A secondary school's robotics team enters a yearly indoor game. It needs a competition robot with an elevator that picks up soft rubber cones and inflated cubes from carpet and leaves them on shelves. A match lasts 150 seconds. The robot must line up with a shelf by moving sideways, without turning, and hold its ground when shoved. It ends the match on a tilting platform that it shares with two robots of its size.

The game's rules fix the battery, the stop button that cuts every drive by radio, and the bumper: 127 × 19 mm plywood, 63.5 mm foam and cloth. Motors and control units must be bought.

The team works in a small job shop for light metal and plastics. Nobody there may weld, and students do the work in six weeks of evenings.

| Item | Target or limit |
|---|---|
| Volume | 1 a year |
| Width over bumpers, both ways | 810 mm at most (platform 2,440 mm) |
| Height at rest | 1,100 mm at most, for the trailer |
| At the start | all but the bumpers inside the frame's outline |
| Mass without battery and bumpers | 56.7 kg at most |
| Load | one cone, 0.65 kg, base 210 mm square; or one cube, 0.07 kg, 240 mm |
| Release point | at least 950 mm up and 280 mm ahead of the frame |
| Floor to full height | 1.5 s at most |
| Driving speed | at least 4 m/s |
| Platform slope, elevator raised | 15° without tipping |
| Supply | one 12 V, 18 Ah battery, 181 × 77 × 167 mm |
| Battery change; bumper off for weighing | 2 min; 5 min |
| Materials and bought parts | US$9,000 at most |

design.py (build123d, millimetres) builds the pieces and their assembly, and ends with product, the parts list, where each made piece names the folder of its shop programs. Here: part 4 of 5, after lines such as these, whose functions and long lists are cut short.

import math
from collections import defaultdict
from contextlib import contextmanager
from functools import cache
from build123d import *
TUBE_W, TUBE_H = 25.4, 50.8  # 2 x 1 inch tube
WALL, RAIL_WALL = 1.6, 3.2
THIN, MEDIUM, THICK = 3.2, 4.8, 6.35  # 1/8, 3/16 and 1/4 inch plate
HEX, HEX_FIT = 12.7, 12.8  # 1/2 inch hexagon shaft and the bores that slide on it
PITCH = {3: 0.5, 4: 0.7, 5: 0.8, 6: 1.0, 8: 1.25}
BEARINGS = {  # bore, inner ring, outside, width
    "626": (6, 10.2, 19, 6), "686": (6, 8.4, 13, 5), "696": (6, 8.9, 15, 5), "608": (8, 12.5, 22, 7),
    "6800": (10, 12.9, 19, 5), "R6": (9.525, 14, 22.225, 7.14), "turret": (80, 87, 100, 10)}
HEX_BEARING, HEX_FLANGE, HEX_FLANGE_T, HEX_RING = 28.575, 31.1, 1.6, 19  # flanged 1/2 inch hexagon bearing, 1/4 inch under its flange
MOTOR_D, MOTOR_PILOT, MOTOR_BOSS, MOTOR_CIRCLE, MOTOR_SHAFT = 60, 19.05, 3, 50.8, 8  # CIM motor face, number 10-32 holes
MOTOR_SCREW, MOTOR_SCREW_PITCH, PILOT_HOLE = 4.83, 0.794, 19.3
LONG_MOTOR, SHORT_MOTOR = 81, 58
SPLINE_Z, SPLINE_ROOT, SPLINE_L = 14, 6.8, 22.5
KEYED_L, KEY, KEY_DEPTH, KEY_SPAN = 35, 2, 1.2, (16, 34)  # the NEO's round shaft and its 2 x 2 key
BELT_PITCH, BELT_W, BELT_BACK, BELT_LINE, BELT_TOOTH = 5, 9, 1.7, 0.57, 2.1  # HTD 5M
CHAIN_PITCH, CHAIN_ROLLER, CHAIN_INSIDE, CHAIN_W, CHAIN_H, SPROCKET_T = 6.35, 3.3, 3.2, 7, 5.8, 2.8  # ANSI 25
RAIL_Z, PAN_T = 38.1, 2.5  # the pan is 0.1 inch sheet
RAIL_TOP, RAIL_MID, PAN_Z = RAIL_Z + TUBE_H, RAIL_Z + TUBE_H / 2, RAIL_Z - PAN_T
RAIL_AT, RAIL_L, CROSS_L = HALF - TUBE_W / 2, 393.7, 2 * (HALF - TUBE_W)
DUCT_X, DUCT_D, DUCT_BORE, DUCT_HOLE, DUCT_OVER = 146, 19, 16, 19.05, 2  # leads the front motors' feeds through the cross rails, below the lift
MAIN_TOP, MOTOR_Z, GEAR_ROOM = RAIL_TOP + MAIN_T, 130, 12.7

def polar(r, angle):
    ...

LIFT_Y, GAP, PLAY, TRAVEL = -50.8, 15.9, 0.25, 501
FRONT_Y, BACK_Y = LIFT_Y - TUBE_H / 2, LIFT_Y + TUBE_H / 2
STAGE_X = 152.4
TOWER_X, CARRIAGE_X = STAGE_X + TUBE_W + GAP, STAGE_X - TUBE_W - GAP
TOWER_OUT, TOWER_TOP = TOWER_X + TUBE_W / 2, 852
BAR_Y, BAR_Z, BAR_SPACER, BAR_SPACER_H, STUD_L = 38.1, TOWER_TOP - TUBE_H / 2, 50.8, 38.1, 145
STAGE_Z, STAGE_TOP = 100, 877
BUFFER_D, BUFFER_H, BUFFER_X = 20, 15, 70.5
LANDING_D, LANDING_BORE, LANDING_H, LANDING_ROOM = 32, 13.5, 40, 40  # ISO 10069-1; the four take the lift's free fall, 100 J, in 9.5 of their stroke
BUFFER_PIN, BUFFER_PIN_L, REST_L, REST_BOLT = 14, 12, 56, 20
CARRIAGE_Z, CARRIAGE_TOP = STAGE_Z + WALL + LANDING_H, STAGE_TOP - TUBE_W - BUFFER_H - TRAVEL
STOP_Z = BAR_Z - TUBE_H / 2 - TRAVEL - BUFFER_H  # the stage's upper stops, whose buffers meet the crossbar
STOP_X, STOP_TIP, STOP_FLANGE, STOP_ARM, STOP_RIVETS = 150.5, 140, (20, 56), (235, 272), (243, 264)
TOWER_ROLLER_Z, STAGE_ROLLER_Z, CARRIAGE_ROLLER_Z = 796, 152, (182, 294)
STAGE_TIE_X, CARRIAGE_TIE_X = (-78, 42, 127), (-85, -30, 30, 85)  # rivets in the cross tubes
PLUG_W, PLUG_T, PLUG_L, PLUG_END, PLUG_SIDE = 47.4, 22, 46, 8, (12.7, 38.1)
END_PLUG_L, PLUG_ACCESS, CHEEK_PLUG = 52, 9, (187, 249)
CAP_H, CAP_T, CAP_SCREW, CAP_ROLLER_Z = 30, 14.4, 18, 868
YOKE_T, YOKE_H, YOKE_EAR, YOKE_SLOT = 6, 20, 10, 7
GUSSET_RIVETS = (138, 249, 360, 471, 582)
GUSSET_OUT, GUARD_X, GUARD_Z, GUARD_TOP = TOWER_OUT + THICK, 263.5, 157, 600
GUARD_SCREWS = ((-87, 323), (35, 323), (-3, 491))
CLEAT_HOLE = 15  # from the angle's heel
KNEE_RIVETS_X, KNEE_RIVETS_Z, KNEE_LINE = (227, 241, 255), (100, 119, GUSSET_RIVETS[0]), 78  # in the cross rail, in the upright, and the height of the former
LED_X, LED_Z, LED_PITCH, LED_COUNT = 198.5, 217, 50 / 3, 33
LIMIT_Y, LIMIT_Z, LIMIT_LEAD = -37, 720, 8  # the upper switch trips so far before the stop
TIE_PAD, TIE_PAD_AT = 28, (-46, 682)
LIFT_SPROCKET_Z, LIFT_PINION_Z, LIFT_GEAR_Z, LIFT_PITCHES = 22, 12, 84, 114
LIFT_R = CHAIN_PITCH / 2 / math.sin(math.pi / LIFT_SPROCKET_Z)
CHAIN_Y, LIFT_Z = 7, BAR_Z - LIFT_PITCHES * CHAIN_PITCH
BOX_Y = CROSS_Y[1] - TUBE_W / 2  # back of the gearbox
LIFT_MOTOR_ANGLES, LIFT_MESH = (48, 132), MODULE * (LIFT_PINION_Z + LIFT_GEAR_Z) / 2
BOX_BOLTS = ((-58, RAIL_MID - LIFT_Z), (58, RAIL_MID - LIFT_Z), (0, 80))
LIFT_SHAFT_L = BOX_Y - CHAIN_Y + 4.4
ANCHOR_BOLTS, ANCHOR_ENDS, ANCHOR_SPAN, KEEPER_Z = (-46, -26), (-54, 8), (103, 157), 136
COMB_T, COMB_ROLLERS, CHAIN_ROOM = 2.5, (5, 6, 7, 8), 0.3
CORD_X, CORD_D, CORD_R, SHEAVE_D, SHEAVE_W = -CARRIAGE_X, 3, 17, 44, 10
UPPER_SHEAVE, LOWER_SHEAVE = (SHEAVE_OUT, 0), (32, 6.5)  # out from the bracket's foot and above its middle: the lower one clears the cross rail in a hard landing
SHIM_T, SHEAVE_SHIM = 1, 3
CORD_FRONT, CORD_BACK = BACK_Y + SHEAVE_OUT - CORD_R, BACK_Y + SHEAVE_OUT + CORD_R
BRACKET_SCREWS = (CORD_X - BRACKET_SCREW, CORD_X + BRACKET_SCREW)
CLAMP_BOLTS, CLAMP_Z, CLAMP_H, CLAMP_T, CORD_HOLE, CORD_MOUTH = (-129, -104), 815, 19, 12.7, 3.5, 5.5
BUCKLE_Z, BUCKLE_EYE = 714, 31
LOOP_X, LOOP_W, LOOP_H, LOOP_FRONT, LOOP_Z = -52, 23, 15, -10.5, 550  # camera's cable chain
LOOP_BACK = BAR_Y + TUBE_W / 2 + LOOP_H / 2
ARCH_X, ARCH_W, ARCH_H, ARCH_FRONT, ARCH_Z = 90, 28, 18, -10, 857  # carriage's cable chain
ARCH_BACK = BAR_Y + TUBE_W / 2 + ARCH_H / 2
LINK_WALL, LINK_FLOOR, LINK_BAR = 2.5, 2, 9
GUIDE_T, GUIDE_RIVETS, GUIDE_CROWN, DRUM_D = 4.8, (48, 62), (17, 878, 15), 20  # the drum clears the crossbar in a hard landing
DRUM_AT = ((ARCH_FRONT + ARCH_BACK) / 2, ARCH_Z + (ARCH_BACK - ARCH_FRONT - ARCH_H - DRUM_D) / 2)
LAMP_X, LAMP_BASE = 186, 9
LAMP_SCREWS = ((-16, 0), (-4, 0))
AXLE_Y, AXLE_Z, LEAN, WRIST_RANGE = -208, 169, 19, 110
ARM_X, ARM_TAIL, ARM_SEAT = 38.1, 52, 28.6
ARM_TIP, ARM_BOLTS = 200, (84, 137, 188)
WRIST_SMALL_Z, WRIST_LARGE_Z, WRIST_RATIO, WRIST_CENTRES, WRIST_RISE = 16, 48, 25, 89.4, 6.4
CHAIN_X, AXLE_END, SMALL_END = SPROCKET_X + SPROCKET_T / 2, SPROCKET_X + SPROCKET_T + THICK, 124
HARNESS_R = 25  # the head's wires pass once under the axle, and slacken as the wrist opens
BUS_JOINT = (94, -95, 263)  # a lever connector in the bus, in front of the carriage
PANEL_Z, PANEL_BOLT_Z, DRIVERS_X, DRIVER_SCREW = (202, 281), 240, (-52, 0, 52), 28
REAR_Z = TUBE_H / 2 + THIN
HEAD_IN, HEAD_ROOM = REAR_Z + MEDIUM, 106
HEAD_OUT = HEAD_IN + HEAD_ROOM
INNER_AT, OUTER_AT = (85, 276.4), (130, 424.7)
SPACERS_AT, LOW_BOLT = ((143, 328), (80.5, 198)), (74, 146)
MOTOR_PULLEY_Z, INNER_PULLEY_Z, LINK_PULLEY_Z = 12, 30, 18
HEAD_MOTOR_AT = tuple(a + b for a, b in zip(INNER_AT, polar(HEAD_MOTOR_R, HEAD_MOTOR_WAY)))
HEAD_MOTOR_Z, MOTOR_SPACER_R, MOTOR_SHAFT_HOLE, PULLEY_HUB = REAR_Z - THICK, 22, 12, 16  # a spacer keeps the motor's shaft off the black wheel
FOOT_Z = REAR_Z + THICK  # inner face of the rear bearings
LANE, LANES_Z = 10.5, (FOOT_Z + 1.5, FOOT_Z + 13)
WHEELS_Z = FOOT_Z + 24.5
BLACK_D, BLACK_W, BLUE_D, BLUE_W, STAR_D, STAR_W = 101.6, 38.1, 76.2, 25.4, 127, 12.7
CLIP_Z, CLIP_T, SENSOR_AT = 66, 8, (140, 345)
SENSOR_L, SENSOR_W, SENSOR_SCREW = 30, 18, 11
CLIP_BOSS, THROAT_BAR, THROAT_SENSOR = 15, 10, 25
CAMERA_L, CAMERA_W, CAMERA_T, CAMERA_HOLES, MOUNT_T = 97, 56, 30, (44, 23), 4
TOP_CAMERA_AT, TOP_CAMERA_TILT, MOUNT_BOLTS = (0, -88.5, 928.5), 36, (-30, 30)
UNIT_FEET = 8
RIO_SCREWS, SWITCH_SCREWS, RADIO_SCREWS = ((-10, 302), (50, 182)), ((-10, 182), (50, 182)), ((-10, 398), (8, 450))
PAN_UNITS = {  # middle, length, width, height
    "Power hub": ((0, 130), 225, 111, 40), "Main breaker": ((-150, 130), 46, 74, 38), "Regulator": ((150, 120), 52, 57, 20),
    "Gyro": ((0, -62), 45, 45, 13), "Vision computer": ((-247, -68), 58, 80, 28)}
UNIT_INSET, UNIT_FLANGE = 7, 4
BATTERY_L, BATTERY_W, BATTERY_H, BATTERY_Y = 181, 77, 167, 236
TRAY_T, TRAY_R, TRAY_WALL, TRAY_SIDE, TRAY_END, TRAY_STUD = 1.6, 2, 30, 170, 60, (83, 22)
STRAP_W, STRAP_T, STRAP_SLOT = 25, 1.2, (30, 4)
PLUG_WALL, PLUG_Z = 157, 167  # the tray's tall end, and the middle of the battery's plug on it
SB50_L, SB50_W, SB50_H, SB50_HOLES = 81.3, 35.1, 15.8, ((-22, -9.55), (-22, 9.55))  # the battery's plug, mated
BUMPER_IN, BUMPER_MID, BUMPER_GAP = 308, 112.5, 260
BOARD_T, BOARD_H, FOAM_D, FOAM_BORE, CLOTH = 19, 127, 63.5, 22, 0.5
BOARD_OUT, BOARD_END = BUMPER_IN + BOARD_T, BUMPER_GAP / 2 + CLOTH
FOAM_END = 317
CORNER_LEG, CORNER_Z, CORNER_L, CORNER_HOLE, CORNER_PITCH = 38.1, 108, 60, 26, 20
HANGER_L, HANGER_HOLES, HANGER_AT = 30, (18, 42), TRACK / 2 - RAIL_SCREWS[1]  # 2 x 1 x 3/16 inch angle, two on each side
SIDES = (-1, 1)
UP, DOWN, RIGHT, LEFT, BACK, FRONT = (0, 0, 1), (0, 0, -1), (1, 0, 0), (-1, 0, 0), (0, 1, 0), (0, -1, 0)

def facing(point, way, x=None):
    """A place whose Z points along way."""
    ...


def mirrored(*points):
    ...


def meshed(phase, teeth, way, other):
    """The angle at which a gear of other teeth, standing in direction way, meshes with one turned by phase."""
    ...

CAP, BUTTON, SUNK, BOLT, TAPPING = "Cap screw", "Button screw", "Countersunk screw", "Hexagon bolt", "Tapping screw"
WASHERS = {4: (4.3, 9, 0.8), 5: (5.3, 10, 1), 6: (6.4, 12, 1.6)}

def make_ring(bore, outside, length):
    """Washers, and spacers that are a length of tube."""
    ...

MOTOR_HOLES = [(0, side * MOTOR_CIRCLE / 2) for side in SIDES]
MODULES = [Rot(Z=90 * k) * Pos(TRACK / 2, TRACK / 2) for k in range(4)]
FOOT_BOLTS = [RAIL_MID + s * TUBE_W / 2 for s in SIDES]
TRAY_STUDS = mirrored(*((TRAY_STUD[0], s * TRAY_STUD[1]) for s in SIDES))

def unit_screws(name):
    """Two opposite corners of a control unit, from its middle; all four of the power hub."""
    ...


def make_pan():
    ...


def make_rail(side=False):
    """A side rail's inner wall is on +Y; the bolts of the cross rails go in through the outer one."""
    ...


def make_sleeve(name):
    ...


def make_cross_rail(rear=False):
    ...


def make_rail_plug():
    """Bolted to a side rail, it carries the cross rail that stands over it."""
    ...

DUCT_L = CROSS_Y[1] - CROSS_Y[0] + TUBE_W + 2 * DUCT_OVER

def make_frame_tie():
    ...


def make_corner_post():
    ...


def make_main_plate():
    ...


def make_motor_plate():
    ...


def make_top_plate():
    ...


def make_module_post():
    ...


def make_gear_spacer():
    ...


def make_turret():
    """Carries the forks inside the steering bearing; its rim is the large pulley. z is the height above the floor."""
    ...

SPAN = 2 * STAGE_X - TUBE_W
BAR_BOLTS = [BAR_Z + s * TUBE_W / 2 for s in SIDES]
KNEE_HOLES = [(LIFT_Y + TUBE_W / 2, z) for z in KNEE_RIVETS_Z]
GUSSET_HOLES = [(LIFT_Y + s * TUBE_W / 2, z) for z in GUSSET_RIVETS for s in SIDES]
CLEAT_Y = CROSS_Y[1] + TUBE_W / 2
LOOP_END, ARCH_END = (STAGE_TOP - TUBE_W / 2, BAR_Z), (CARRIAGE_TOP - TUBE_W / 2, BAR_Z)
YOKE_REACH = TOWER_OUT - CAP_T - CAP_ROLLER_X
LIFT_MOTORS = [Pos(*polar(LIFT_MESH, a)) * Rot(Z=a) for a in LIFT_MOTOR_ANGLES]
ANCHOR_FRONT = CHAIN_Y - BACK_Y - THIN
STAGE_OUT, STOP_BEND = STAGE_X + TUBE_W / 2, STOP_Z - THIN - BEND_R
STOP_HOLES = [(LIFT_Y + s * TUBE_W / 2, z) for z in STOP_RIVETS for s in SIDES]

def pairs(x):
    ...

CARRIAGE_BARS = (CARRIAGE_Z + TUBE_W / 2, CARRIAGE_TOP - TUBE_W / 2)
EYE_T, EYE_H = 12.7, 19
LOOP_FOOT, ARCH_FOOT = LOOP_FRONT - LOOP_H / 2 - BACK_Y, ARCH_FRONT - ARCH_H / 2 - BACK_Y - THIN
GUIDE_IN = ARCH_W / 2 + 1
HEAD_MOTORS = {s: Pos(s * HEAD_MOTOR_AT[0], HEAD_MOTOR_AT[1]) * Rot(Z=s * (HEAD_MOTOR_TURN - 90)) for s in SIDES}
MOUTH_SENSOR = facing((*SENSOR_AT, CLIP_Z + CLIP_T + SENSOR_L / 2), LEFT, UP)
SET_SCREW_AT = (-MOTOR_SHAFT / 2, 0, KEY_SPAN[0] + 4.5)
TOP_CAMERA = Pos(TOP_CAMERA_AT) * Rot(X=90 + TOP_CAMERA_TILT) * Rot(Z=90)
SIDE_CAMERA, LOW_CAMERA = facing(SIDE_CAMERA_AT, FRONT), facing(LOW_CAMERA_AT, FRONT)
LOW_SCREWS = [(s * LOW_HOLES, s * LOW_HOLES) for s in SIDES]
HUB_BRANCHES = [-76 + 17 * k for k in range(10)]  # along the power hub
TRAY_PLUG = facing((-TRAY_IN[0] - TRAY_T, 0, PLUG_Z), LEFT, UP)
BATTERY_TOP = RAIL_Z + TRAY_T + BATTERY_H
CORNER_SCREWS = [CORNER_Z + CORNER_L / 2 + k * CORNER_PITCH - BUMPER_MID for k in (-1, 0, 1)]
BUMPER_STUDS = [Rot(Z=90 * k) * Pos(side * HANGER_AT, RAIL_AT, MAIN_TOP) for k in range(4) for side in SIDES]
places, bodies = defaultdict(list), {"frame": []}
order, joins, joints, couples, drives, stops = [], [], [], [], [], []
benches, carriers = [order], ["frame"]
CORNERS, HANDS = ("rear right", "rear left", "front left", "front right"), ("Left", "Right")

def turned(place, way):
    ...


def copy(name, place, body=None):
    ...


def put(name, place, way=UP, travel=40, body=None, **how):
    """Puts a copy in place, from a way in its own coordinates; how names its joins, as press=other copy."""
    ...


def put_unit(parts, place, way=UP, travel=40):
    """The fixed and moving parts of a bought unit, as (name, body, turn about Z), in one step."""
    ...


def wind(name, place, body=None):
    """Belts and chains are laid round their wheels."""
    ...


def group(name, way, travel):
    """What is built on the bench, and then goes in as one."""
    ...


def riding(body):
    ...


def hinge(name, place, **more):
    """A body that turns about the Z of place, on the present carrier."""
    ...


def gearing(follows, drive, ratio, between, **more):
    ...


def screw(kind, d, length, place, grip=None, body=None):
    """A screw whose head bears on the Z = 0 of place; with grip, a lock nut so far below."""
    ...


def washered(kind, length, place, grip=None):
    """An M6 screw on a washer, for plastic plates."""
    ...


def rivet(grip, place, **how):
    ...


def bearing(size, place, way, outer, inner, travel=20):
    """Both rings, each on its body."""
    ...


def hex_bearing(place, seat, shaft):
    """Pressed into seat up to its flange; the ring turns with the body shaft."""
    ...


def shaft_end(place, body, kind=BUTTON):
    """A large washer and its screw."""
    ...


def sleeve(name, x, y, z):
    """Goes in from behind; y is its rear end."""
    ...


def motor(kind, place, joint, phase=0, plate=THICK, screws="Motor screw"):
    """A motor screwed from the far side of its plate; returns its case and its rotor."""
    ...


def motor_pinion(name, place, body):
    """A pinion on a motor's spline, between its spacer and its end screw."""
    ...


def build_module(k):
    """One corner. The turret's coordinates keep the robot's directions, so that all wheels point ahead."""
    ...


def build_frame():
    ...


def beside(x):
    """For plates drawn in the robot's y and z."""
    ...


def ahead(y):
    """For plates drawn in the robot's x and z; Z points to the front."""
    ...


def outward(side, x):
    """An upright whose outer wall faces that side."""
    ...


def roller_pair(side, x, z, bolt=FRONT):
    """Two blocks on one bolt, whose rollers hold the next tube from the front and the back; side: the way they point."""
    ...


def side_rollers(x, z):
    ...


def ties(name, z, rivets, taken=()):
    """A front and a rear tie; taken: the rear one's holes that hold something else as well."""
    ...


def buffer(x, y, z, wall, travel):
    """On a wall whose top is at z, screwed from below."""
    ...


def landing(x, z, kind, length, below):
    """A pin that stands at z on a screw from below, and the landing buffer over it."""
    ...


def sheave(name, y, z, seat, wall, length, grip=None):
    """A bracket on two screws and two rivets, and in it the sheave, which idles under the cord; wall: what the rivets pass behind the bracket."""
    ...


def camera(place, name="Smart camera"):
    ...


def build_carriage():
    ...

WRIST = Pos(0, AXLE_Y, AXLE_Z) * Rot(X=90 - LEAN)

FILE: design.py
def build_head():
    level = lambda z, at=(0, 0): WRIST * Pos(*at, z)
    in_arm, washer = lambda p: level(TUBE_H / 2 - RAIL_WALL, p) * Rot(X=180), WASHERS[6][2]
    near, middle, far = (mirrored((ARM_X, y)) for y in ARM_BOLTS)
    put("Adapter", level(TUBE_H / 2), UP, 10)
    for p in near:
        put("Cap screw M6x20", in_arm(p), UP, TUBE_H + 20)
        put("Lock nut M6", level(REAR_Z, p), UP, 15)
    with group("head", turned(WRIST, UP), 40):
        rear, shafts = put("Rear head plate", level(REAR_Z)), []
        for p in far:
            washered(BUTTON, 25, level(HEAD_IN, p))
        for p in mirrored(*SPACERS_AT):
            put("Head spacer", level(HEAD_IN, p), UP, 10)
            washered(BOLT, 16, level(REAR_Z, p) * Rot(X=180))
        put("Sensor clip", level(CLIP_Z), UP, HEAD_OUT - CLIP_Z)
        screw(TAPPING, 2.9, 9.5, level(CLIP_Z + CLIP_T / 2, SPACERS_AT[0]) * facing((0, -HEX / 2 - 9.5, 0), FRONT))
        sensor(WRIST * MOUTH_SENSOR)
        for side, tag, phase in ((-1, "left", 22), (1, "right", 6)):
            inner_at, outer_at, motor_at = ((side * x, y) for x, y in (INNER_AT, OUTER_AT, HEAD_MOTOR_AT))
            seat, rotor = level(HEAD_MOTOR_Z) * HEAD_MOTORS[side], f"{tag} head rotor"
            put("Motor spacer", seat, DOWN, 10)
            parts = motor("Short", seat, rotor, plate=THICK + MEDIUM, screws="Head motor screw")
            put("Motor key", seat, RIGHT, 5, rotor)
            small = put("Motor pulley", seat, UP, KEYED_L - KEY_SPAN[0] + 2, rotor)
            put("Set screw M4x4", seat * facing(SET_SCREW_AT, LEFT) * Pos(0, 0, 4), UP, 6, rotor)
            lanes = []
            for name, at, turn in (("inner", inner_at, 0), ("outer", outer_at, phase)):
                axis = lambda z, at=at, turn=turn: level(z, at) * Rot(Z=turn)
                body = hinge(f"{tag} {name} wheels", axis(0))
                hex_bearing(axis(REAR_Z) * Rot(X=180), rear, body)
                put("Head shaft", axis(REAR_Z - HEX_FLANGE_T), UP, 20, body)
                shaft_end(axis(REAR_Z - HEX_FLANGE_T) * Rot(X=180), body)
                lanes.append(put(f"{name.title()} pulley", axis(FOOT_Z), UP, 115, body))
                shafts.append((axis, body, name, side))
            belts = [wind(belt, level(z + (LANE - BELT_W) / 2, inner_at) * Rot(Z=math.degrees(math.atan2(to[1] - inner_at[1], to[0] - inner_at[0]))))
                     for belt, z, to in (("Link belt", LANES_Z[0], outer_at), ("Motor belt", LANES_Z[1], motor_at))]
            inner = f"{tag} inner wheels"
            gearing(f"{tag} outer wheels", inner, 1, lanes[::-1], belt=belts[0])
            gearing(rotor, inner, INNER_PULLEY_Z / MOTOR_PULLEY_Z, [small, lanes[0]], belt=belts[1])
            drives.append({"joint": inner, "by": parts, "rated": 1.2, "peak": 2.4, "speed": 13200})
        for axis, body, name, side in shafts:
            stack = [("Black wheel", BLACK_W, 0)] * 2 if name == "inner" else [("Blue wheel", BLUE_W, 0), ("Star wheel", STAR_W, 60 * (side < 0)), ("Star wheel", STAR_W, 0), ("Blue wheel", BLUE_W, 0)]
            z = WHEELS_Z
            for wheel, width, turn in [*stack, ("Wheel washer", 0, 0)]:
                put(wheel, axis(z) * Rot(Z=turn), UP, HEAD_OUT + 10 - z, body)
                z += width
        put("Throat cradle", level(HEAD_IN + PLAY), UP, HEAD_ROOM + 5)
        with group("front plate", turned(WRIST, UP), 45):
            front = put("Front head plate", level(HEAD_OUT))
            put("Throat bar", level(HEAD_OUT, (0, LOW_BOLT[1])), DOWN, 10)
            sensor(level(HEAD_OUT, (0, LOW_BOLT[1])) * facing((0, 8, -THROAT_SENSOR), BACK))
            for p in mirrored(LOW_BOLT):
                washered(BOLT, 25, level(HEAD_OUT + MEDIUM, p), MEDIUM + THROAT_BAR)
        for p in mirrored(*SPACERS_AT):
            washered(BOLT, 16, level(HEAD_OUT + MEDIUM, p))
        for axis, body, name, _ in shafts:
            hex_bearing(axis(HEAD_OUT + MEDIUM), front, body)
            shaft_end(axis(HEAD_OUT + MEDIUM + HEX_FLANGE_T), body, BUTTON if name == "inner" else BOLT)
    for p in far:
        put("Lock nut M6", in_arm(p), UP, TUBE_H + 5)
    for p in middle:
        put("Cap screw M6x25", in_arm(p), UP, TUBE_H + 25)
        put("Washer M6", level(HEAD_IN, p), UP, 16)
        put("Lock nut M6", level(HEAD_IN + washer, p), UP, 14)
    return front


def sensor(place):
    put("Piece sensor", place, UP, 5)
    for side in SIDES:
        screw(TAPPING, 2.9, 9.5, place * Pos(side * SENSOR_SCREW, 0, 1.6))


def build_stage():
    foot_z, top_z = STAGE_Z + TUBE_W / 2, STAGE_TOP - TUBE_W / 2
    top, upper_pads = put("Stage top", Pos(0, LIFT_Y, top_z)), []
    for side in SIDES:
        put("Tube plug", Pos(side * SPAN / 2, LIFT_Y, top_z) * Rot(Y=90 - 90 * side), RIGHT, END_PLUG_L + 2)
        for x in PLUG_SIDE:
            screw(BUTTON, 5, 8, facing((side * (SPAN / 2 - x), FRONT_Y, top_z), FRONT))
    for side, hand in zip(SIDES, HANDS):
        upright = put(f"{hand} stage upright", outward(side, STAGE_X), RIGHT, 10)
        for s in SIDES:
            put("Cap screw M5x10", facing((side * (SPAN / 2 + WALL), LIFT_Y + s * PLUG_END, top_z), (side, 0, 0)), UP, 40)
        put("Limit magnet", facing((side * STAGE_OUT, LIMIT_Y, LIMIT_Z - (TRAVEL - LIMIT_LEAD) * (side > 0)), (side, 0, 0)), UP, 5, glue=upright)
        stop = put(f"{hand} stage stop", Pos(), (side, 0, 0), 10)
        for p in STOP_HOLES:
            rivet(THIN + WALL, facing((side * (STAGE_OUT + THIN), *p), (side, 0, 0)), stake=stop)
        upper_pads.append(buffer(side * STOP_X, BAR_Y, STOP_Z, THIN, 12))
    foot = put("Stage foot", Pos(0, LIFT_Y, foot_z), DOWN, 30)
    pads = [landing(side * BUFFER_X, STAGE_Z + WALL, BUTTON, 10, STAGE_Z) for side in SIDES]
    for x in (*ANCHOR_BOLTS, *BRACKET_SCREWS):
        sleeve("Foot sleeve", x, BACK_Y, foot_z)
    ties("Stage tie", foot_z, (*pairs(STAGE_X), *STAGE_TIE_X), pairs(STAGE_X)[:2])
    side_rollers(STAGE_X, foot_z)
    put("Chain anchor", ahead(CHAIN_Y), DOWN, 10)
    comb = put("Chain comb", ahead(CHAIN_Y), LEFT, 10)
    for x in ANCHOR_BOLTS:
        screw(CAP, 5, 100, facing((x, CHAIN_Y + COMB_T / 2, foot_z), BACK), ANCHOR_FRONT + COMB_T / 2 + TUBE_H + 2 * THIN)
    sheave("lower sheave", BACK_Y + THIN, foot_z, LOWER_SHEAVE, THIN + WALL, 70, MEDIUM + TUBE_H + 2 * THIN)
    sheave("upper sheave", BACK_Y, top_z, UPPER_SHEAVE, WALL, 14)
    guide = put("Chain guide", beside(0), RIGHT, 10)
    for x in GUIDE_RIVETS:
        rivet(GUIDE_T + WALL, facing((x, BACK_Y + GUIDE_T, top_z), BACK), stake=guide)
    put("Chain drum", facing((ARCH_X - GUIDE_IN + 0.3, *DRUM_AT), RIGHT), RIGHT, 40)
    screw(CAP, 5, 50, facing((ARCH_X + GUIDE_IN + GUIDE_T, *DRUM_AT), RIGHT), 2 * (GUIDE_IN + GUIDE_T))
    put("Top camera mount", Pos())
    for x in MOUNT_BOLTS:
        put("Button screw M5x16", facing((x, LIFT_Y, STAGE_TOP - WALL), DOWN), UP, 45)
        put("Lock nut M5", Pos(x, LIFT_Y, STAGE_TOP + MOUNT_T), UP, 12)
    camera(TOP_CAMERA)
    return top, foot, pads, upper_pads, comb


def build_gearbox():
    box = facing((LIFT_R, BOX_Y, LIFT_Z), FRONT)
    output, inside = hinge("lift shaft", box), THICK + GEAR_ROOM
    with group("lift gearbox", UP, 70):
        rear, motors = put("Gearbox rear plate", box), []
        hex_bearing(box * Pos(0, 0, THICK), rear, output)
        put("Lift shaft", box, UP, 15, output)
        shaft_end(box * Rot(X=180), output)
        gear = put("Lift gear", box * Pos(0, 0, THICK + HEX_FLANGE_T), UP, 35, output)
        for k, (at, angle) in enumerate(zip(LIFT_MOTORS, LIFT_MOTOR_ANGLES)):
            rotor, phase = f"lift rotor {k + 1}", meshed(0, LIFT_GEAR_Z, angle, LIFT_PINION_Z) - angle
            motors.append(motor("Long", box * at, rotor, phase))
            gearing(rotor, output, -LIFT_GEAR_Z / LIFT_PINION_Z, [motor_pinion("Lift pinion", box * at * Rot(Z=phase), rotor), gear])
        for p in BOX_BOLTS:
            put("Gear spacer", box * Pos(*p, THICK), UP, 5)
        with group("gearbox front", FRONT, 25):
            hex_bearing(box * Pos(0, 0, inside) * Rot(X=180), put("Gearbox front plate", box * Pos(0, 0, inside)), output)
        screw(CAP, 5, 25, box * Pos(BOX_BOLTS[2]) * Rot(X=180))
        small = put("Lift sprocket", box * Pos(0, 0, BOX_Y - CHAIN_Y), UP, 15, output)
        shaft_end(box * Pos(0, 0, LIFT_SHAFT_L), output)
    for p in BOX_BOLTS[:2]:
        put("Cap screw M5x50", box * Pos(*p, -TUBE_W) * Rot(X=180), UP, 120)
    drives.append({"joint": "lift", "by": motors[0], "rated": 330, "peak": 680, "speed": 700})
    return small


def stand_uprights():
    rests, uprights = [], {}
    for side in SIDES:
        x = side * BUFFER_X
        put("Rest angle", facing((x, BACK_Y, RAIL_Z), LEFT, FRONT), BACK, 60)
        for s in SIDES:
            screw(CAP, 5, 40, facing((x + s * REST_BOLT, BACK_Y - THICK, FOOT_BOLTS[1]), FRONT), THICK + TUBE_W)
        put("Rest post", Pos(x, LIFT_Y, RAIL_Z + THICK), UP, 5)
        rests.append(landing(x, STAGE_Z - LANDING_H, CAP, 35, PAN_Z))
        put("Foot plug", Pos(side * TOWER_X, LIFT_Y, RAIL_MID), UP, 10)
        uprights[side] = put("Upright", outward(side, TOWER_X), UP, 60)
        for z in FOOT_BOLTS:
            screw(CAP, 5, 90, facing((side * TOWER_X, FRONT_Y, z), FRONT), TUBE_H + TUBE_W)
    return rests, uprights


def brace_tower():
    for side, hand in zip(SIDES, HANDS):
        with group(f"gusset {side + 2}", UP, 60):
            gusset = put("Tower gusset", beside(TOWER_OUT if side > 0 else -GUSSET_OUT))
            cleat = put("Gusset cleat", Pos(side * TOWER_OUT, CLEAT_Y, RAIL_MID) * Rot(Z=45 + 45 * side), UP, 60)
            for z in FOOT_BOLTS:
                rivet(THICK + THIN, facing((side * GUSSET_OUT, CLEAT_Y + CLEAT_HOLE, z), (side, 0, 0)), stake=gusset)
        for z in FOOT_BOLTS:
            rivet(THIN + RAIL_WALL, facing((side * (TOWER_OUT - CLEAT_HOLE), CLEAT_Y + THIN, z), BACK), stake=cleat)
        knee = put(f"{hand} knee", Pos(), UP, 90)
        for p in KNEE_HOLES:
            rivet(THIN + THICK + WALL, facing((side * (GUSSET_OUT + THIN), *p), (side, 0, 0)), stake=knee)
        for x in KNEE_RIVETS_X:
            rivet(THIN + RAIL_WALL, facing((side * x, BACK_Y - THIN, KNEE_LINE), FRONT), stake=knee)
        mounts = {GUSSET_RIVETS[1]: low_camera(), GUSSET_RIVETS[-1]: side_camera()} if side < 0 else {}
        for y, z in [p for p in GUSSET_HOLES if p not in KNEE_HOLES]:
            extra = MOUNT_T * (z in mounts)
            rivet(extra + THICK + WALL, facing((side * (GUSSET_OUT + extra), y, z), (side, 0, 0)), stake=mounts.get(z, gusset))


def close_tower(uprights):
    """With the stage in place: its guides, the crossbar and the upper sprocket."""
    for side in SIDES:
        put("Limit switch", facing((side * (TOWER_X - TUBE_W / 2), LIMIT_Y, LIMIT_Z), (-side, 0, 0)), RIGHT, 30, glue=uprights[side])
        put("Light strip", facing((side * LED_X, FRONT_Y, LED_Z), FRONT), UP, 5, glue=uprights[side])
        roller_pair(-side, side * TOWER_X, TOWER_ROLLER_Z)
        with group(f"guide {side + 2}", UP, PLUG_L + 5):
            head = outward(side, TOWER_X) * Pos(0, 0, TOWER_TOP)
            seat = head * Pos(TUBE_W / 2 - CAP_T, 0, CAP_ROLLER_Z - TOWER_TOP)
            yoke, axle = put("Roller yoke", seat), seat * facing((-YOKE_REACH, 0, 0), BACK)
            put("Guide roller", axle * Pos(0, 0, -BEARINGS["626"][3] / 2), LEFT, 20)
            put("Roller pin", axle * Pos(0, 0, -YOKE_EAR), UP, 25, press=yoke)
            put("Guide post", head, RIGHT, 15)
            for s in SIDES:
                screw(BUTTON, 5, 30, seat * facing((CAP_T, s * CAP_SCREW, 0), RIGHT), CAP_T + YOKE_T)
    put("Tie pad", facing((TOWER_OUT, *TIE_PAD_AT), RIGHT), UP, 5, glue=uprights[1])
    axle, (_, _, _, width) = facing((LIFT_R, CHAIN_Y, BAR_Z), FRONT), BEARINGS["608"]
    idler, face = hinge("upper sprocket", axle), BAR_Y - TUBE_W / 2
    with group("crossbar", BACK, 60):
        bar = put("Crossbar", Pos(0, BAR_Y, BAR_Z))
        for x, z in [(s * TOWER_X, z) for s in SIDES for z in BAR_BOLTS] + [(x, CLAMP_Z) for x in CLAMP_BOLTS]:
            sleeve("Bar sleeve", x, face + TUBE_W, z)
        put("Sprocket spacer", facing((LIFT_R, face + TUBE_W - WALL, BAR_Z), FRONT), UP, 30)
        wheel = put("Idler sprocket", axle, UP, 10, idler)
        outer, _ = bearing("608", axle * Pos(0, 0, -width / 2), UP, idler, None, 10)
        joins.append([outer, wheel, "press"])
        put("Sprocket shim", axle * Pos(0, 0, width / 2), UP, 5)
        screw(CAP, 8, 60, axle * Pos(0, 0, width / 2 + SHIM_T), face + TUBE_W - CHAIN_Y + width / 2 + SHIM_T)
        put("Cord clamp", facing((0, face, CLAMP_Z), FRONT), UP, 5)
        for x in CLAMP_BOLTS:
            screw(CAP, 5, 45, facing((x, face + TUBE_W, CLAMP_Z), BACK), TUBE_W + CLAMP_T)
        put("Lamp base", Pos(LAMP_X, BAR_Y, TOWER_TOP + LAMP_BASE - 3), UP, 5)
        put_unit([("Signal lamp", None, 0), ("Signal lamp lens", None, 0)], Pos(LAMP_X, BAR_Y, TOWER_TOP + LAMP_BASE), UP, 5)
        for x, _ in LAMP_SCREWS:
            put("Cap screw M4x20", facing((LAMP_X + x, BAR_Y, TOWER_TOP - WALL), DOWN), UP, 75)
    for side in SIDES:
        put("Crossbar spacer", Pos(side * TOWER_X, BACK_Y, BAR_Z), (side, 0, 0), 20)
        for z in BAR_BOLTS:
            put(f"Threaded rod M5x{STUD_L}", facing((side * TOWER_X, (FRONT_Y + face + TUBE_W + STUD_L) / 2, z), BACK), UP, STUD_L)
            for y, way in ((FRONT_Y, FRONT), (face + TUBE_W, BACK)):
                put("Lock nut M5", facing((side * TOWER_X, y, z), way), UP, 12)
    return bar, wheel


def build_elevator(small, rests, uprights):
    joints.append({"name": "lift", "type": "slide", "on": "frame", "moves": "stage", "at": (0, LIFT_Y, STAGE_Z), "axis": UP, "range": [0, TRAVEL]})
    joints.append({"name": "carriage", "type": "slide", "on": "stage", "moves": "carriage", "at": (0, LIFT_Y, CARRIAGE_Z), "axis": UP, "range": [0, TRAVEL]})
    with riding("stage"), group("stage", UP, TOWER_TOP - STAGE_Z + 20):
        top, foot, pads, upper_pads, comb = build_stage()
        with riding("carriage"):
            with group("carriage", FRONT, 90):
                bars, top_pads, head = build_carriage()
            for side in SIDES:
                for z in CARRIAGE_ROLLER_Z:
                    roller_pair(side, side * CARRIAGE_X, z, BACK)
            wind("Wrist chain", facing((CHAIN_X, AXLE_Y, AXLE_Z), RIGHT) * Rot(Z=WRIST_RISE))
        for side in SIDES:
            roller_pair(side, side * STAGE_X, STAGE_ROLLER_Z, BACK)
    crossbar, idler = close_tower(uprights)
    chain = wind("Lift chain", facing((LIFT_R, CHAIN_Y, LIFT_Z), FRONT, UP))
    joints.append({"name": "turnbuckle", "type": "cord", "on": "frame", "moves": "turnbuckle", "at": (CORD_X, CORD_BACK, CLAMP_Z - CLAMP_H / 2), "axis": DOWN, "range": [0, 5]})
    buckle = Pos(CORD_X, CORD_BACK, BUCKLE_Z)
    parts = [copy("Cord turnbuckle", buckle, "turnbuckle"), *(copy("Turnbuckle eye", buckle * Rot(Y=turn), "turnbuckle") for turn in (0, 180))]
    benches[-1].append({"put": parts, "from": BACK, "travel": 20})
    hanging = wind("Camera cable chain", facing((LOOP_X, (LOOP_FRONT + LOOP_BACK) / 2, LOOP_Z), RIGHT), "stage")
    arching = wind("Carriage cable chain", facing((ARCH_X, (ARCH_FRONT + ARCH_BACK) / 2, ARCH_Z), LEFT), "stage")
    rivet(LINK_FLOOR + LOOP_FOOT + WALL, facing((LOOP_X, BACK_Y + LOOP_FOOT + LINK_FLOOR, LOOP_END[0]), BACK), body="stage")
    rivet(LINK_FLOOR + ARCH_FOOT + THIN + WALL, facing((CARRIAGE_TIE_X[-1], BACK_Y + THIN + ARCH_FOOT + LINK_FLOOR, ARCH_END[0]), BACK), body="carriage")
    for x in (LOOP_X, CARRIAGE_TIE_X[-1]):
        rivet(LINK_FLOOR + WALL, facing((x, BAR_Y + TUBE_W / 2 + LINK_FLOOR, BAR_Z), BACK))
    gearing("lift shaft", "lift", -360 / (LIFT_SPROCKET_Z * CHAIN_PITCH), [small, comb], belt=chain)
    gearing("upper sprocket", "lift shaft", 1, [idler, small], belt=chain)
    couples.append({"follows": "carriage", "drive": "lift", "ratio": 1, "cable": True})
    stops.extend([{"joint": "lift", "at": 0, "between": [foot, rests[0]]}, {"joint": "lift", "at": TRAVEL, "between": [upper_pads[0], crossbar]},
                  {"joint": "carriage", "at": 0, "between": [bars[0], pads[0]]}, {"joint": "carriage", "at": TRAVEL, "between": [top_pads[0], top]}])
    return [[hanging, "frame", "stage"], [arching, "frame", "carriage"]], head


def pan_unit(name, way, travel):
    middle = PAN_UNITS[name][0]
    put(name, Pos(*middle, RAIL_Z), way, travel)
    for p in unit_screws(name):
        screw(BUTTON, 4, 10, Pos(middle) * Pos(*p, RAIL_Z + UNIT_FLANGE))


def finish():
    for name, side, screws in (("Robot controller", -1, RIO_SCREWS), ("Network switch", 1, SWITCH_SCREWS), ("Radio", 1, RADIO_SCREWS)):
        put(name, beside(side * GUSSET_OUT), (0, 0, side), 20)
        for p in screws:
            screw(BUTTON, 4, 16, facing((side * TOWER_OUT, *p), (-side, 0, 0)))
    for side, hand in zip(SIDES, HANDS):
        with group(f"{hand.lower()} guard", (side, 0, 0), 20):
            put(f"{hand} guard", beside(GUARD_X if side > 0 else -GUARD_X - MEDIUM))
            for p in GUARD_SCREWS:
                screw(BOLT, 5, 70, facing((side * (GUARD_X + MEDIUM), *p), (side, 0, 0)), MEDIUM)
                put("Nut M5", facing((side * GUSSET_OUT, *p), (side, 0, 0)), DOWN, 16)
        for p in GUARD_SCREWS:
            put("Lock nut M5", facing((side * TOWER_OUT, *p), (-side, 0, 0)), UP, 10)

def fit_battery():
    floor = Pos(0, BATTERY_Y, RAIL_Z)
    with group("battery tray", UP, BATTERY_H):
        tray, plug = put("Battery tray", floor), floor * TRAY_PLUG
        for p in TRAY_STUDS:
            put("Clinch stud M4x10", floor * facing((*p, TRAY_T), DOWN), DOWN, 12, press=tray)
        for p in SB50_HOLES:
            put("Clinch stud M3x25", plug * Pos(*p, -TRAY_T), DOWN, 27, press=tray)
        put("Battery plug", plug, UP, 26)
        for p in SB50_HOLES:
            put("Lock nut M3", plug * Pos(*p, SB50_H), UP, 10)
    for p in TRAY_STUDS:
        put("Lock nut M4", floor * facing((*p, -PAN_T), DOWN), UP, 10)
    battery = put("Battery", floor * Pos(0, 0, TRAY_T), UP, BATTERY_H + 20)
    strap = wind("Battery strap", Pos(0, BATTERY_Y))
    put("Strap buckle", Pos(0, BATTERY_Y, BATTERY_TOP + STRAP_T), UP, 10, sew=strap)
    joins.append([strap, battery, "tie"])


def side_camera():
    with group("side camera", LEFT, 10):
        mount = put("Side camera mount", Pos())
        camera(SIDE_CAMERA)
    return mount


def low_camera():
    with group("low camera", LEFT, 10):
        mount = put("Low camera mount", Pos())
        put("Board camera", LOW_CAMERA, DOWN, 22)
        for p in LOW_SCREWS:
            screw(BUTTON, 3, 20, LOW_CAMERA * Pos(*p, -1.6) * Rot(X=180), MOUNT_T + 1.6)
    return mount


def build_bumper():
    middle, mid_y, flip = Pos(0, 0, BUMPER_MID), BUMPER_IN + BOARD_T / 2, Rot(Y=180)
    with group("bumper", UP, 150):
        sides = [middle * Rot(Z=turn) for turn in (0, -90, 90)]
        boards = [put("Side board" if k else "Rear board", side * Pos(0, mid_y), BACK, 30) for k, side in enumerate(sides)]
        boards += [put("Front board", middle * Pos(0, -mid_y) * Rot(Z=turn), UP, 130) for turn in (0, 180)]
        for k in range(4):
            corner = middle * Rot(Z=90 * k) * Pos(BUMPER_IN, BUMPER_IN) * Rot(Z=180)
            put("Corner angle", corner * Pos(0, 0, CORNER_SCREWS[1]), (1, 1, 0), 10)
            for z in CORNER_SCREWS:
                screw(TAPPING, 4.8, 19, corner * facing((CORNER_HOLE, THIN, z), BACK))
                screw(TAPPING, 4.8, 19, corner * facing((THIN, CORNER_HOLE, z), RIGHT))
        for stud in BUMPER_STUDS:
            hanger = stud * facing((0, BUMPER_IN - RAIL_AT, 0), LEFT, FRONT)
            put("Bumper hanger", hanger, RIGHT, 10)
            for z in HANGER_HOLES:
                screw(TAPPING, 4.8, 19, hanger * facing((MEDIUM, z, 0), RIGHT))
        for k in range(4):
            put("Corner foam", middle * Rot(Z=90 * k) * Pos(BOARD_OUT, BOARD_OUT) * Rot(Z=45) * Pos(FOAM_D / 2, 0), RIGHT, 20, glue=boards[2 if k in (1, 2) else 1])
        runs = [(side, "Long foam", -FOAM_END) for side in sides] + [(middle * Rot(Z=180) * turn, "Short foam", BOARD_END) for turn in (flip, Rot())]
        for (side, foam, start), board in zip(runs, boards):
            for s in SIDES:
                put(foam, side * facing((start, BOARD_OUT + FOAM_D / 2, s * FOAM_D / 2), RIGHT), RIGHT, 20, glue=board)
        rear = put("Rear bumper cover", middle, BACK, 90, glue=boards[0])
        for turn, side_board, front_board in ((Rot(), boards[1], boards[3]), (flip, boards[2], boards[4])):
            cover = wind("Side bumper cover", middle * turn)
            joins.extend([[cover, rear, "sew"], [cover, side_board, "glue"], [cover, front_board, "glue"]])
    for stud in BUMPER_STUDS:
        put("Lock nut M5", stud * Pos(0, 0, MEDIUM), UP, 12)


def build_robot():
    build_frame()
    for name in ("Gyro", "Vision computer"):
        pan_unit(name, FRONT, 60)
    (rests, uprights), small = stand_uprights(), build_gearbox()
    pan_unit("Power hub", BACK, 60)
    for name in ("Main breaker", "Regulator"):
        pan_unit(name, UP, 60)
    wheels = [build_module(k) for k in range(4)]
    brace_tower()
    slings, head = build_elevator(small, rests, uprights)
    finish()
    put("Lever connector", facing(BUS_JOINT, (0.6, -0.8, 0), UP), UP, 10, "carriage")
    fit_battery()
    build_bumper()
    return wheels, slings, head


# ================================================================ cord and wiring
cables = []
RED_WIRE, BLACK_WIRE, WHITE_WIRE, YELLOW_WIRE, GREEN_WIRE, BRAID = "#d02818 rubber", "black rubber", "white plastic", "#e0c020 plastic", "#209060 plastic", "#1c2c60 plastic"
POWER, BUS, PHASES = (RED_WIRE, BLACK_WIRE), (YELLOW_WIRE, GREEN_WIRE), (RED_WIRE, BLACK_WIRE, WHITE_WIRE)
SENSOR_CORES = (WHITE_WIRE, BLACK_WIRE, YELLOW_WIRE)  # 5 V, ground and signal
MAIN_D, BRANCH_D, SIGNAL_D, DATA_D = 8, 3.6, 1.8, 5  # 13 mm2, 3.3 mm2, 0.33 mm2 and Ethernet


# Cable ties hold the wires every 150, and lugs have shrunk sleeves; only the ties on two sleeves are drawn
def lay(d, cores, *route, bend=None):
    """Cores side by side along corners (x, y, z), rounded off, or (x, y, z, bend), and along the Axis of a tie; a body's name in the route carries what comes after it."""
    corners, body = [], "frame"
    for item in route:
        if isinstance(item, str):
            body = item
        elif isinstance(item, Axis):
            corners.append((body, item.position, item.direction))
        else:
            corners.append((body, Vector(*tuple(item)[:3]), (*item, bend or 5 * d + 5)[3]))
    runs = [b[1] - a[1] for a, b in zip(corners, corners[1:])]
    points = [(*corners[0][:2], runs[0].normalized())]
    for (body, corner, reach), before, after in zip(corners[1:], runs, runs[1:]):
        if isinstance(reach, Vector):
            points.append((body, corner, reach))
        else:
            cut = min(reach, 0.49 * before.length, 0.49 * after.length)
            points += [(body, corner + run.normalized() * (side * cut), run.normalized()) for side, run in zip(SIDES, (before, after))]
    points.append((*corners[-1][:2], runs[-1].normalized()))
    last, frames = points[0][2], []
    across = last.cross(Vector(0.1, 1, 0.2)).normalized()
    for _, _, way in points:
        across, last = across - (last + way) * (across.dot(way) / (1 + last.dot(way))), way
        frames.append((across, way.cross(across)))
    for k, finish in enumerate(cores):
        u, v = polar(0.52 * d / math.sin(math.pi / len(cores)), 360 * k / len(cores)) if len(cores) > 1 else (0, 0)
        cables.append({"d": d, "finish": finish, "through": [[body, tuple(round(c, 2) for c in p + a * u + b * v), tuple(round(c, 3) for c in way)] for (body, p, way), (a, b) in zip(points, frames)]})


def shifted(route, by):
    return [item if isinstance(item, str) else Axis(item.position + by, item.direction) if isinstance(item, Axis) else (*(Vector(item[:3]) + by), *item[3:]) for item in route]


def on_head(*points):
    return [tuple((WRIST * Pos(p)).position) for p in points]


def round_axle(x, angle):
    """A tie on the harness, which runs down behind the wrist's axle, under it, and up in front."""
    y, z = polar(HARNESS_R, angle)
    return Axis((x, AXLE_Y + y, AXLE_Z + z), (0, *polar(1, angle - 90)))


def branch(k, row, rise=100):
    """Up out of the power hub's terminal k, in its front or rear row."""
    (_, y), _, width, height = PAN_UNITS["Power hub"]
    at = HUB_BRANCHES[k], y + row * (width / 2 - 9)
    return (*at, RAIL_Z + height + 3), (*at, rise)


def string_cord():
    """Two cords of 3 mm UHMWPE braid, 9 kN, with a spliced eye at each end: one lifts the carriage over the upper sheave, the other draws it down round the lower."""
    top, foot, clamp = STAGE_TOP - TUBE_W / 2 + CORD_R, STAGE_Z + TUBE_W / 2 + LOWER_SHEAVE[1] - CORD_R, (CORD_X, CORD_BACK, CLAMP_Z)
    eyes, low = [(CORD_X, CORD_FRONT, z) for z in CARRIAGE_BARS], BACK_Y + THIN + LOWER_SHEAVE[0]
    lay(CORD_D, [BLACK_WIRE], (CORD_X, CORD_BACK, CLAMP_Z - CLAMP_H / 2), "turnbuckle", (CORD_X, CORD_BACK, BUCKLE_Z + BUCKLE_EYE + 4))
    lay(CORD_D, [BLACK_WIRE], clamp, "stage", (CORD_X, CORD_BACK, top), (CORD_X, CORD_FRONT, top), "carriage", eyes[1], bend=CORD_R)
    lay(CORD_D, [BLACK_WIRE], "turnbuckle", (CORD_X, CORD_BACK, BUCKLE_Z - BUCKLE_EYE - 4), "stage", (CORD_X, low + CORD_R, foot), (CORD_X, low - CORD_R, foot), "carriage",
        (CORD_X, CORD_FRONT, CARRIAGE_BARS[0] - EYE_H / 2), bend=CORD_R)


def wire_base():
    x, (minus, plus), (low, high) = TRAY_PLUG.position.X - SB50_H / 2, (BATTERY_Y - 8, BATTERY_Y + 8), (RAIL_Z + PLUG_Z + s * SB50_L / 2 for s in SIDES)
    lay(MAIN_D, [BLACK_WIRE], (-70, 209, 214), (-20, 209, 214), (-20, minus, 296), (x, minus, 296), (x, minus, high))
    lay(MAIN_D, [RED_WIRE], (70, 209, 214), (20, 209, 214), (10, plus, 296), (x, plus, 296), (x, plus, high))
    lay(MAIN_D, [RED_WIRE], (x, plus, low), (x, plus, 100), (-104, 186, 100), (-147, 156, 82))
    lay(MAIN_D, [RED_WIRE], (-150, 106, 86), (-150, 106, 125), (-98, 118, 125), (-98, 118, 78))
    lay(MAIN_D, [BLACK_WIRE], (x, minus, low), (x, minus, 120), (-98, 142, 128), (-98, 142, 78))
    for s, outer, inner in ((-1, 0, 1), (1, 9, 8)):
        lay(BRANCH_D, POWER, *branch(outer, 1), (s * 122, 186, 100), (s * 136, 192, 62), (s * 140, 218.5, 62))
        lay(BRANCH_D, POWER, *branch(inner, 1, 108), (s * 125, 172, 108), (s * 186, 135, 104), (s * 190, 138, 62), (s * 218.5, 141, 62))
        duct = [(s * 120, 83, 104), (s * 120, 83, RAIL_MID), (s * DUCT_X, 83, RAIL_MID), (s * DUCT_X, -50, RAIL_MID)]
        lay(BRANCH_D, POWER, *branch(outer, -1), *shifted(duct, (0, 0, -3.8)), (s * 150, -120, 50), (s * 180, -146, 66), (s * 218.5, -143, 66), bend=13)
        lay(BRANCH_D, POWER, *branch(inner, -1, 108), *shifted(duct, (0, 0, 3.8)), (s * 110, -130, 62), (s * 85, -200, 50), (s * 116, -233, 58), bend=13)
    for k, at in ((6, LIFT_MOTORS[0]), (3, LIFT_MOTORS[1])):
        x, z = LIFT_R + at.position.X, LIFT_Z + at.position.Y
        lay(BRANCH_D, POWER, *branch(k, 1, z), (x, 145, z), (x, BOX_Y + LONG_MOTOR, z))
    lay(SIGNAL_D, POWER, (112.5, 120, 50), (124, 120, 50))
    lay(SIGNAL_D, POWER, *branch(2, -1, 112), (-190, 70, 120), (-236, 50, 120), (-236, 50, 168))
    lay(SIGNAL_D, POWER, (165, 100, 58), (165, 100, 118), (192, 60, 120), (235, 45, 120), (235, 45, 174))
    lay(SIGNAL_D, POWER, (158, 100, 58), (158, 100, 124), (192, 66, 128), (240, 66, 128), (240, 66, 300), (240, 50, 420), (240, 16, 420))
    lay(SIGNAL_D, POWER, (135, 100, 58), (135, 100, 110), (120, 68, 112), (-190, 60, 112), (-250, 40, 112), (-264, -62, 112), (-264, -62, 66))
    for corner in MODULES:
        spot = lambda *points: [(corner * Pos(p)).position for p in points]
        lay(SIGNAL_D, BUS + POWER, *spot((-15, 0, 163), (-50, 8, 163), (-90, -12, 165), (-92, -66, 172), (-92, -66, 78), (-98, -20, 78)))
        lay(SIGNAL_D, BUS + POWER, *spot((-90, -19.3, 84), (-84, -62, 82), (-60, -94, 82), (-19.8, -94, 82)))
    lay(SIGNAL_D, BUS, (-236, -70, 168), (-236, -70, 150), (-234, -104, 150), (-228, -118, 172), (-204, -178, 176), (-238, -200, 163), (-238, -223, 163))
    lay(SIGNAL_D, BUS + POWER, (-122, -226, 76), (-95, -190, 76), (-60, -130, 48), (-10, -110, 45), (-10, -84.5, 45))
    lay(SIGNAL_D, BUS + POWER, (10, -84.5, 45), (10, -110, 45), (36, -135, 48), (30, -215, 80), (85, -236, 76), (112.3, -243, 76))
    lay(SIGNAL_D, BUS + POWER, (223, -238, 163), (146, -240, 163), (189, -201, 163), (227, -194, 163), (244, -146, 163), (256, -100, 163), (256, 100, 163), (238, 190, 163), (238, 223, 163))
    lay(SIGNAL_D, BUS + POWER, (130, 221, 80), (118, 190, 80), (100, 190, 116), (-100, 190, 116), (-118, 190, 80), (-130, 221, 80))
    lay(SIGNAL_D, POWER, *branch(2, 1, 122), (-118, 184, 122), (-134, 219, 92))
    lay(SIGNAL_D, BUS, (-136, 219, 86), (-124, 186, 120), (-30, 150, 160), (-30, 120.4, 160))
    lay(SIGNAL_D, BUS, (-6, 120.4, 160), (-6, 140, 160), (50, 140, 160), (50, 120.4, 160))


SLEEVE = [(140, 104, 135), (160, 104, 190), (228, 96, 290), (232, 62, 430), (230, 22, 530), (226, -22, 575), (222, -44, 640), (222, -44, 686), (220, -30, 732), (218, -40, 768)]
ACROSS = [(120, 76, 112), (-150, 76, 112), (-190, 70, 140), (-236, 70, 140)]


def wire_tower():
    port = lambda k: (GUSSET_OUT + UNIT_FEET + 14, -62 + 22 * k, 277)
    lay(20, [BRAID], *SLEEVE, bend=70)
    lay(21.5, [BLACK_WIRE], (222, -43.4, TIE_PAD_AT[1] - 2.4), (222, -43, TIE_PAD_AT[1] + 2.4))
    lay(DATA_D, [BLACK_WIRE], port(0), (*port(0)[:2], 384))
    for k, end in ((4, [(-236, 80, 200), (-236, 61, 200)]), (3, [(-246, 84, 300), (-246, 40, 400), (-244, -90, 440), (-250, -123, 470), (-250, -123, 520)]), (2, [(-254, 20, 130), (-254, -62, 130), (-254, -62, 66)])):
        lane = (0, 6 * k - 24, 0)
        lay(DATA_D, [BLACK_WIRE], port(k), (*port(k)[:2], 306), (248, 56 + 6 * k, 306), (248, 56 + 6 * k, 140), *shifted([(190, 70, 140), *ACROSS], lane), *end)
    lay(SIGNAL_D, POWER, *branch(4, 1, 126), (-120, 110, 170), (-190, 66, 156), (-222, 66, 156), (-240, 84, 176), (-240, 84, 300), (-240, 40, 400), (-238, -90, 440), (-238, -123, 470), (-238, -123, 520))
    for k in range(8):
        lay(SIGNAL_D, [WHITE_WIRE], *shifted([(-244, -100, 205), (-244, -100, 176), (-244, -80, 165), (-244, -104, 142), (-250, -96, 110), (-250, -96, 66)], (SIGNAL_D * k, 0, 0)))
    home = [*reversed(SLEEVE), *shifted(ACROSS, (0, 8, -6))]
    strip = [(LED_X, FRONT_Y - 1, 765), (204, -94, 777), (214, -75, 795), (216, -42, 806), (218, -18, 786), *reversed(SLEEVE)]
    lay(SIGNAL_D, (RED_WIRE,) * 2, *strip, (110, 100, 110), *reversed(branch(7, -1, 110)))
    lay(SIGNAL_D, (RED_WIRE,), *shifted(strip, (2, 0, 3)), *shifted(ACROSS, (0, 8, -6)), (-230, 30, 140), (-230, 30, 168))
    lay(SIGNAL_D, (RED_WIRE, WHITE_WIRE), (LAMP_X, BAR_Y - 24, 870), (LAMP_X + 6, -4, 870), (211, -18, 845), (211, -20, 800), *shifted(home, (3, 0, 0)), (-236, 15, 140), (-236, 15, 168))
    down = [(-216, -20, 762), (-218, -22, 610), (-236, -30, 480), (-236, -30, 314)]
    strip = [(-LED_X, FRONT_Y - 1, 765), (-204, -92, 777), (-213, -70, 780), *shifted(down[:3], (0, -8, 0))]
    lay(SIGNAL_D, (BLACK_WIRE,) * 2, *strip, (-234, 36, 400), (-234, 78, 300), (-234, 72, 152), (-190, 68, 150), (-120, 116, 164), *reversed(branch(5, 1, 134)))
    lay(SIGNAL_D, (BLACK_WIRE,), *shifted(strip, (0, -3, 0)), (-236, -41, 314))
    for s, way in ((-1, down), (1, [(216, -15, 762), (218, -25, 785), *shifted(home, (-3, 0, 0)), (-242, 0, 140), (-242, 0, 168)])):
        lay(3, [BLACK_WIRE], (s * 177.5, LIMIT_Y, LIMIT_Z + 14), (s * 177.5, LIMIT_Y, 756), (s * 177.5, -15, 762), *way)
    low = LOOP_Z - (LOOP_BACK - LOOP_FRONT) / 2
    hanging = [(218, -16, 774), (188, 22, 793), (184, 72, 793), (140, 76, 796), (LOOP_X + 50, 78, 796), (LOOP_X + 30, 62, 870), (LOOP_X, LOOP_BACK + 2, 870), (LOOP_X, LOOP_BACK + 1, low, 34), (LOOP_X, LOOP_FRONT + 1, low, 34),
               "stage", (LOOP_X, LOOP_FRONT + 2, 896)]
    spare = [(-75, -52, 908), (-146, -55, 913), (-146, -55, 937), (-70, -55, 922), (-55, -84, 906), (-28, -89, 903.5)]
    lay(DATA_D, [BLACK_WIRE], port(1), (*port(1)[:2], 350), (240, 62, 360), *shifted(SLEEVE[3:], (0, 3, 0)), *shifted(hanging, (-4, 0, 0)), *spare)
    lay(30, [BRAID], "stage", (-150, -55, 925), (-110, -55, 922), (-66, -55, 915))
    lay(31.5, [BLACK_WIRE], "stage", (-112.4, -55, 922), (-107.6, -55, 921.5))
    lay(2.4, POWER, *branch(6, -1, 106), (120, 96, 106), *shifted(SLEEVE, (0, -3, 0)), *shifted(hanging, (4, 0, 0)), (-60, -40, 897), (-72, -58, 893))
    lay(DATA_D, [BLACK_WIRE], "stage", (-72, -58, 893), (-108, -58, 897), (-125, -58, 940), (-120, -58, 974), (-62, -80, 988), (-12, -124, 980), (-2, -123.4, 963), bend=40)


def wire_carriage():
    high, top, window = ARCH_Z + (ARCH_BACK - ARCH_FRONT) / 2, PANEL_BOLT_Z + 35, 297
    over = [(218, -14, 774), (190, 22, 795), (186, 68, 795), (ARCH_X, 62, 790), (ARCH_X, ARCH_BACK + 1, 830), "stage", (ARCH_X, ARCH_BACK + 1, high, 35), (ARCH_X, ARCH_FRONT + 1, high, 35), "carriage",
            (ARCH_X, ARCH_FRONT + 1, window, 12)]
    for k, x in enumerate(DRIVERS_X):
        lay(BRANCH_D, POWER, *branch(3 + k, -1, 100), (120, 92 + 8 * k, 100), *shifted(SLEEVE, (4 * k - 4, 0, 0)), *shifted(over, (7 * k - 8, -2, 0)),
            (76 + 7.6 * k, -48 + 7.6 * k, window), (x - 4, -48 + 7.6 * k, window), (x - 4, -46 + 7 * k, top))
    lay(SIGNAL_D, BUS, (76, 120.4, 160), (76, 140, 160), (124, 124, 130), *shifted(SLEEVE, (0, 5, 0)), *shifted(over, (2, 1, 2)), (84, -60, window), (94, -88, 280), (94, -95, 272))
    lay(SIGNAL_D, BUS, "carriage", (94, -95, 254), (90, -92, 236), (84, -60, 254), (84, -38, 254), (69.5, -38, 254))
    for a, b in zip(DRIVERS_X, DRIVERS_X[1:]):
        lay(SIGNAL_D, BUS, "carriage", (a + 17.5, -38, PANEL_BOLT_Z), (b - 17.5, -38, PANEL_BOLT_Z))
    lay(SIGNAL_D, BUS, (104, 122, 78), (104, 122, 110), *shifted(SLEEVE, (3, 5, 0)), *shifted(over, (-2, 1, 2)), (82, -56, window + 5), (-84, -56, window + 5), (-84, -38, 254), (-69.5, -38, 254))
    lay(3.2, (*PHASES, BLACK_WIRE), "carriage", (-52, -38, 205), (-52, -38, 182), (-60, -119, 182), (-26, -119, 182))
    lay(SIGNAL_D, (WHITE_WIRE, GREEN_WIRE, *POWER), "carriage", (-105, -218, 153), (-105, -230, 138), (-103, -216, 120), (-80, -160, 128), (-70, -92, 180), (-66, -38, 184), (-64, -36, 205))


def wire_head():
    drop = [(76, -88, 296), (74, -146, 250), (78, -172, 224), (83, -183, 196)]
    turn = [round_axle(83, 0), round_axle(79, -60), "wrist", round_axle(70, 180 - LEAN)]
    rise = on_head((70, 34, 22), (68, 78, -14), (68, 134, -17), (85, 166, -17), (115, 196, -20), (140, 229, -16))
    lay(16, [BRAID], "carriage", *drop[1:])
    lay(16, [BLACK_WIRE], "carriage", drop[-1], *turn, *rise[:2])
    lay(16, [BRAID], "wrist", *rise[1:], bend=50)
    motor_z, sensor_z, (x, y) = HEAD_MOTOR_Z - 25, HEAD_OUT - THROAT_SENSOR, HEAD_MOTOR_AT
    right = [*rise[2:], *on_head((146, 250, -8), (122, 246, motor_z), (x + 28, y + 10, motor_z))]
    left = on_head((68, 134, -17), (62, 168, -36), (-60, 168, -36), (-x, 176, -14), (-x, y - MOTOR_D / 2, -14))
    mouth = [*rise[2:], *on_head((166, 250, 0), (168, 335, 24), (166, 368, 48), (139, 368, 77), (139, SENSOR_AT[1] + SENSOR_W / 2, 77))]
    throat = on_head((LOW_BOLT[0], 126, 6), (*LOW_BOLT, 8), (*LOW_BOLT, HEAD_IN + 22), (40, LOW_BOLT[1] + 9, sensor_z), (15, LOW_BOLT[1] + 9, sensor_z))
    for d, cores, start, lane, end in ((3.2, (*PHASES, BLACK_WIRE), 60, (3.5, 0, 0), right), (3.2, (*PHASES, BLACK_WIRE), 8, (-3.5, 0, 0), left),
                                       (SIGNAL_D, SENSOR_CORES, 40, (0, 5, 0), mouth), (SIGNAL_D, SENSOR_CORES, -12, (0, -5, 0), throat)):
        lay(d, cores, "carriage", (start, -44, PANEL_BOLT_Z + 35), (start, -44, 298), (start, -66, 298), *shifted([*drop, *turn, *rise[:2]], lane), *end)


def wire_robot():
    string_cord()
    wire_base()
    wire_tower()
    wire_carriage()
    wire_head()


# ================================================================ the product
ALU, HARD_ALU, SHEET, STEEL, STAINLESS, BEARING_STEEL = "aluminium 6061-T6", "aluminium 7075-T6", "aluminium 5052-H32", "alloy steel 42CrMo4", "stainless steel 303", "bearing steel 100Cr6"
PRINTED, NYLON = "PETG", "PA12"
BLACK, ANODISED, BLUE, RED, FROSTED, BLACK_PLASTIC, DARK_STEEL = "#18181a paint", "black anodised", "#12489c paint", "#c01c2c plastic", "#c4c2c8 plastic", "#1c1c1e plastic", "blackened steel"
FALCON = "Falcon 500 brushless motor 12 V 780 W with controller and encoder, short 14-tooth spline shaft"
NEO = "NEO brushless motor 12 V 400 W with encoder, 8 x 35 keyed shaft"
GEAR_MOTOR = "planetary gearbox 25:1 with NEO brushless motor 12 V 400 W and encoder"
BORE_ENCODER, LAMP = "through-bore absolute encoder 5 V, 1/2 inch hexagon", "amber signal lamp 12 V 1 W"
TURRET_BEARING, WHEEL_BEARING = "four-point ball bearing 80 x 100 x 10", "ball bearing R6 9.525 x 22.225 x 7.14"
FLANGED_BEARING, TURNBUCKLE = "flanged ball bearing, 1/2 inch hexagon bore, 28.575 outside", "turnbuckle M5, eye and eye"


def placed(name, piece):
    return [place * piece for place in places[name]]


def made(material, finish=None):
    return {"material": material, "finish": finish or material}


def bought(name, material=None, finish=None, **more):
    return {"bought": name, **({"material": material} if material else {}), **({"finish": finish or material} if finish or material else {}), **more}


def tapped(d, points, way, depth, male=False):
    return [{"male": male, "d": d, "pitch": PITCH.get(d, MOTOR_SCREW_PITCH), "from": tuple(Vector(p)), "to": tuple(Vector(p) + Vector(way) * depth)} for p in points]


MOTOR_THREADS, ROTOR_THREAD = tapped(MOTOR_SCREW, MOTOR_HOLES, DOWN, 9), tapped(4, [(0, 0, SPLINE_L)], DOWN, 11.5)

if __name__ == "__main__":
    wheels, slings, head = build_robot()
    wire_robot()
    assembly = Compound(children=[
        *placed("Belly pan", make_pan()),  # Belly pan
        *placed("End rail", make_rail()),  # End rail
        *placed("Side rail", make_rail(side=True)),  # Side rail
        *placed("Front cross rail", make_cross_rail()),  # Front cross rail
        *placed("Rear cross rail", make_cross_rail(rear=True)),  # Rear cross rail
        *placed("Frame tie", make_frame_tie()),  # Frame tie
        *placed("Rail plug", make_rail_plug()),  # Rail plug
        *placed("Cable duct", make_ring(DUCT_BORE, DUCT_D, DUCT_L)),  # Cable duct
        *placed("Rail sleeve", make_sleeve("Rail sleeve")),  # Rail sleeve
        *placed("Corner post", make_corner_post()),  # Corner post
        *placed("Module main plate", make_main_plate()),  # Module main plate
        *placed("Module motor plate", make_motor_plate()),  # Module motor plate
        *placed("Module top plate", make_top_plate()),  # Module top plate
        *placed("Module post", make_module_post()),  # Module post
        *placed("Gear spacer", make_gear_spacer()),  # Gear spacer
        *placed("Turret", make_turret()),  # Turret
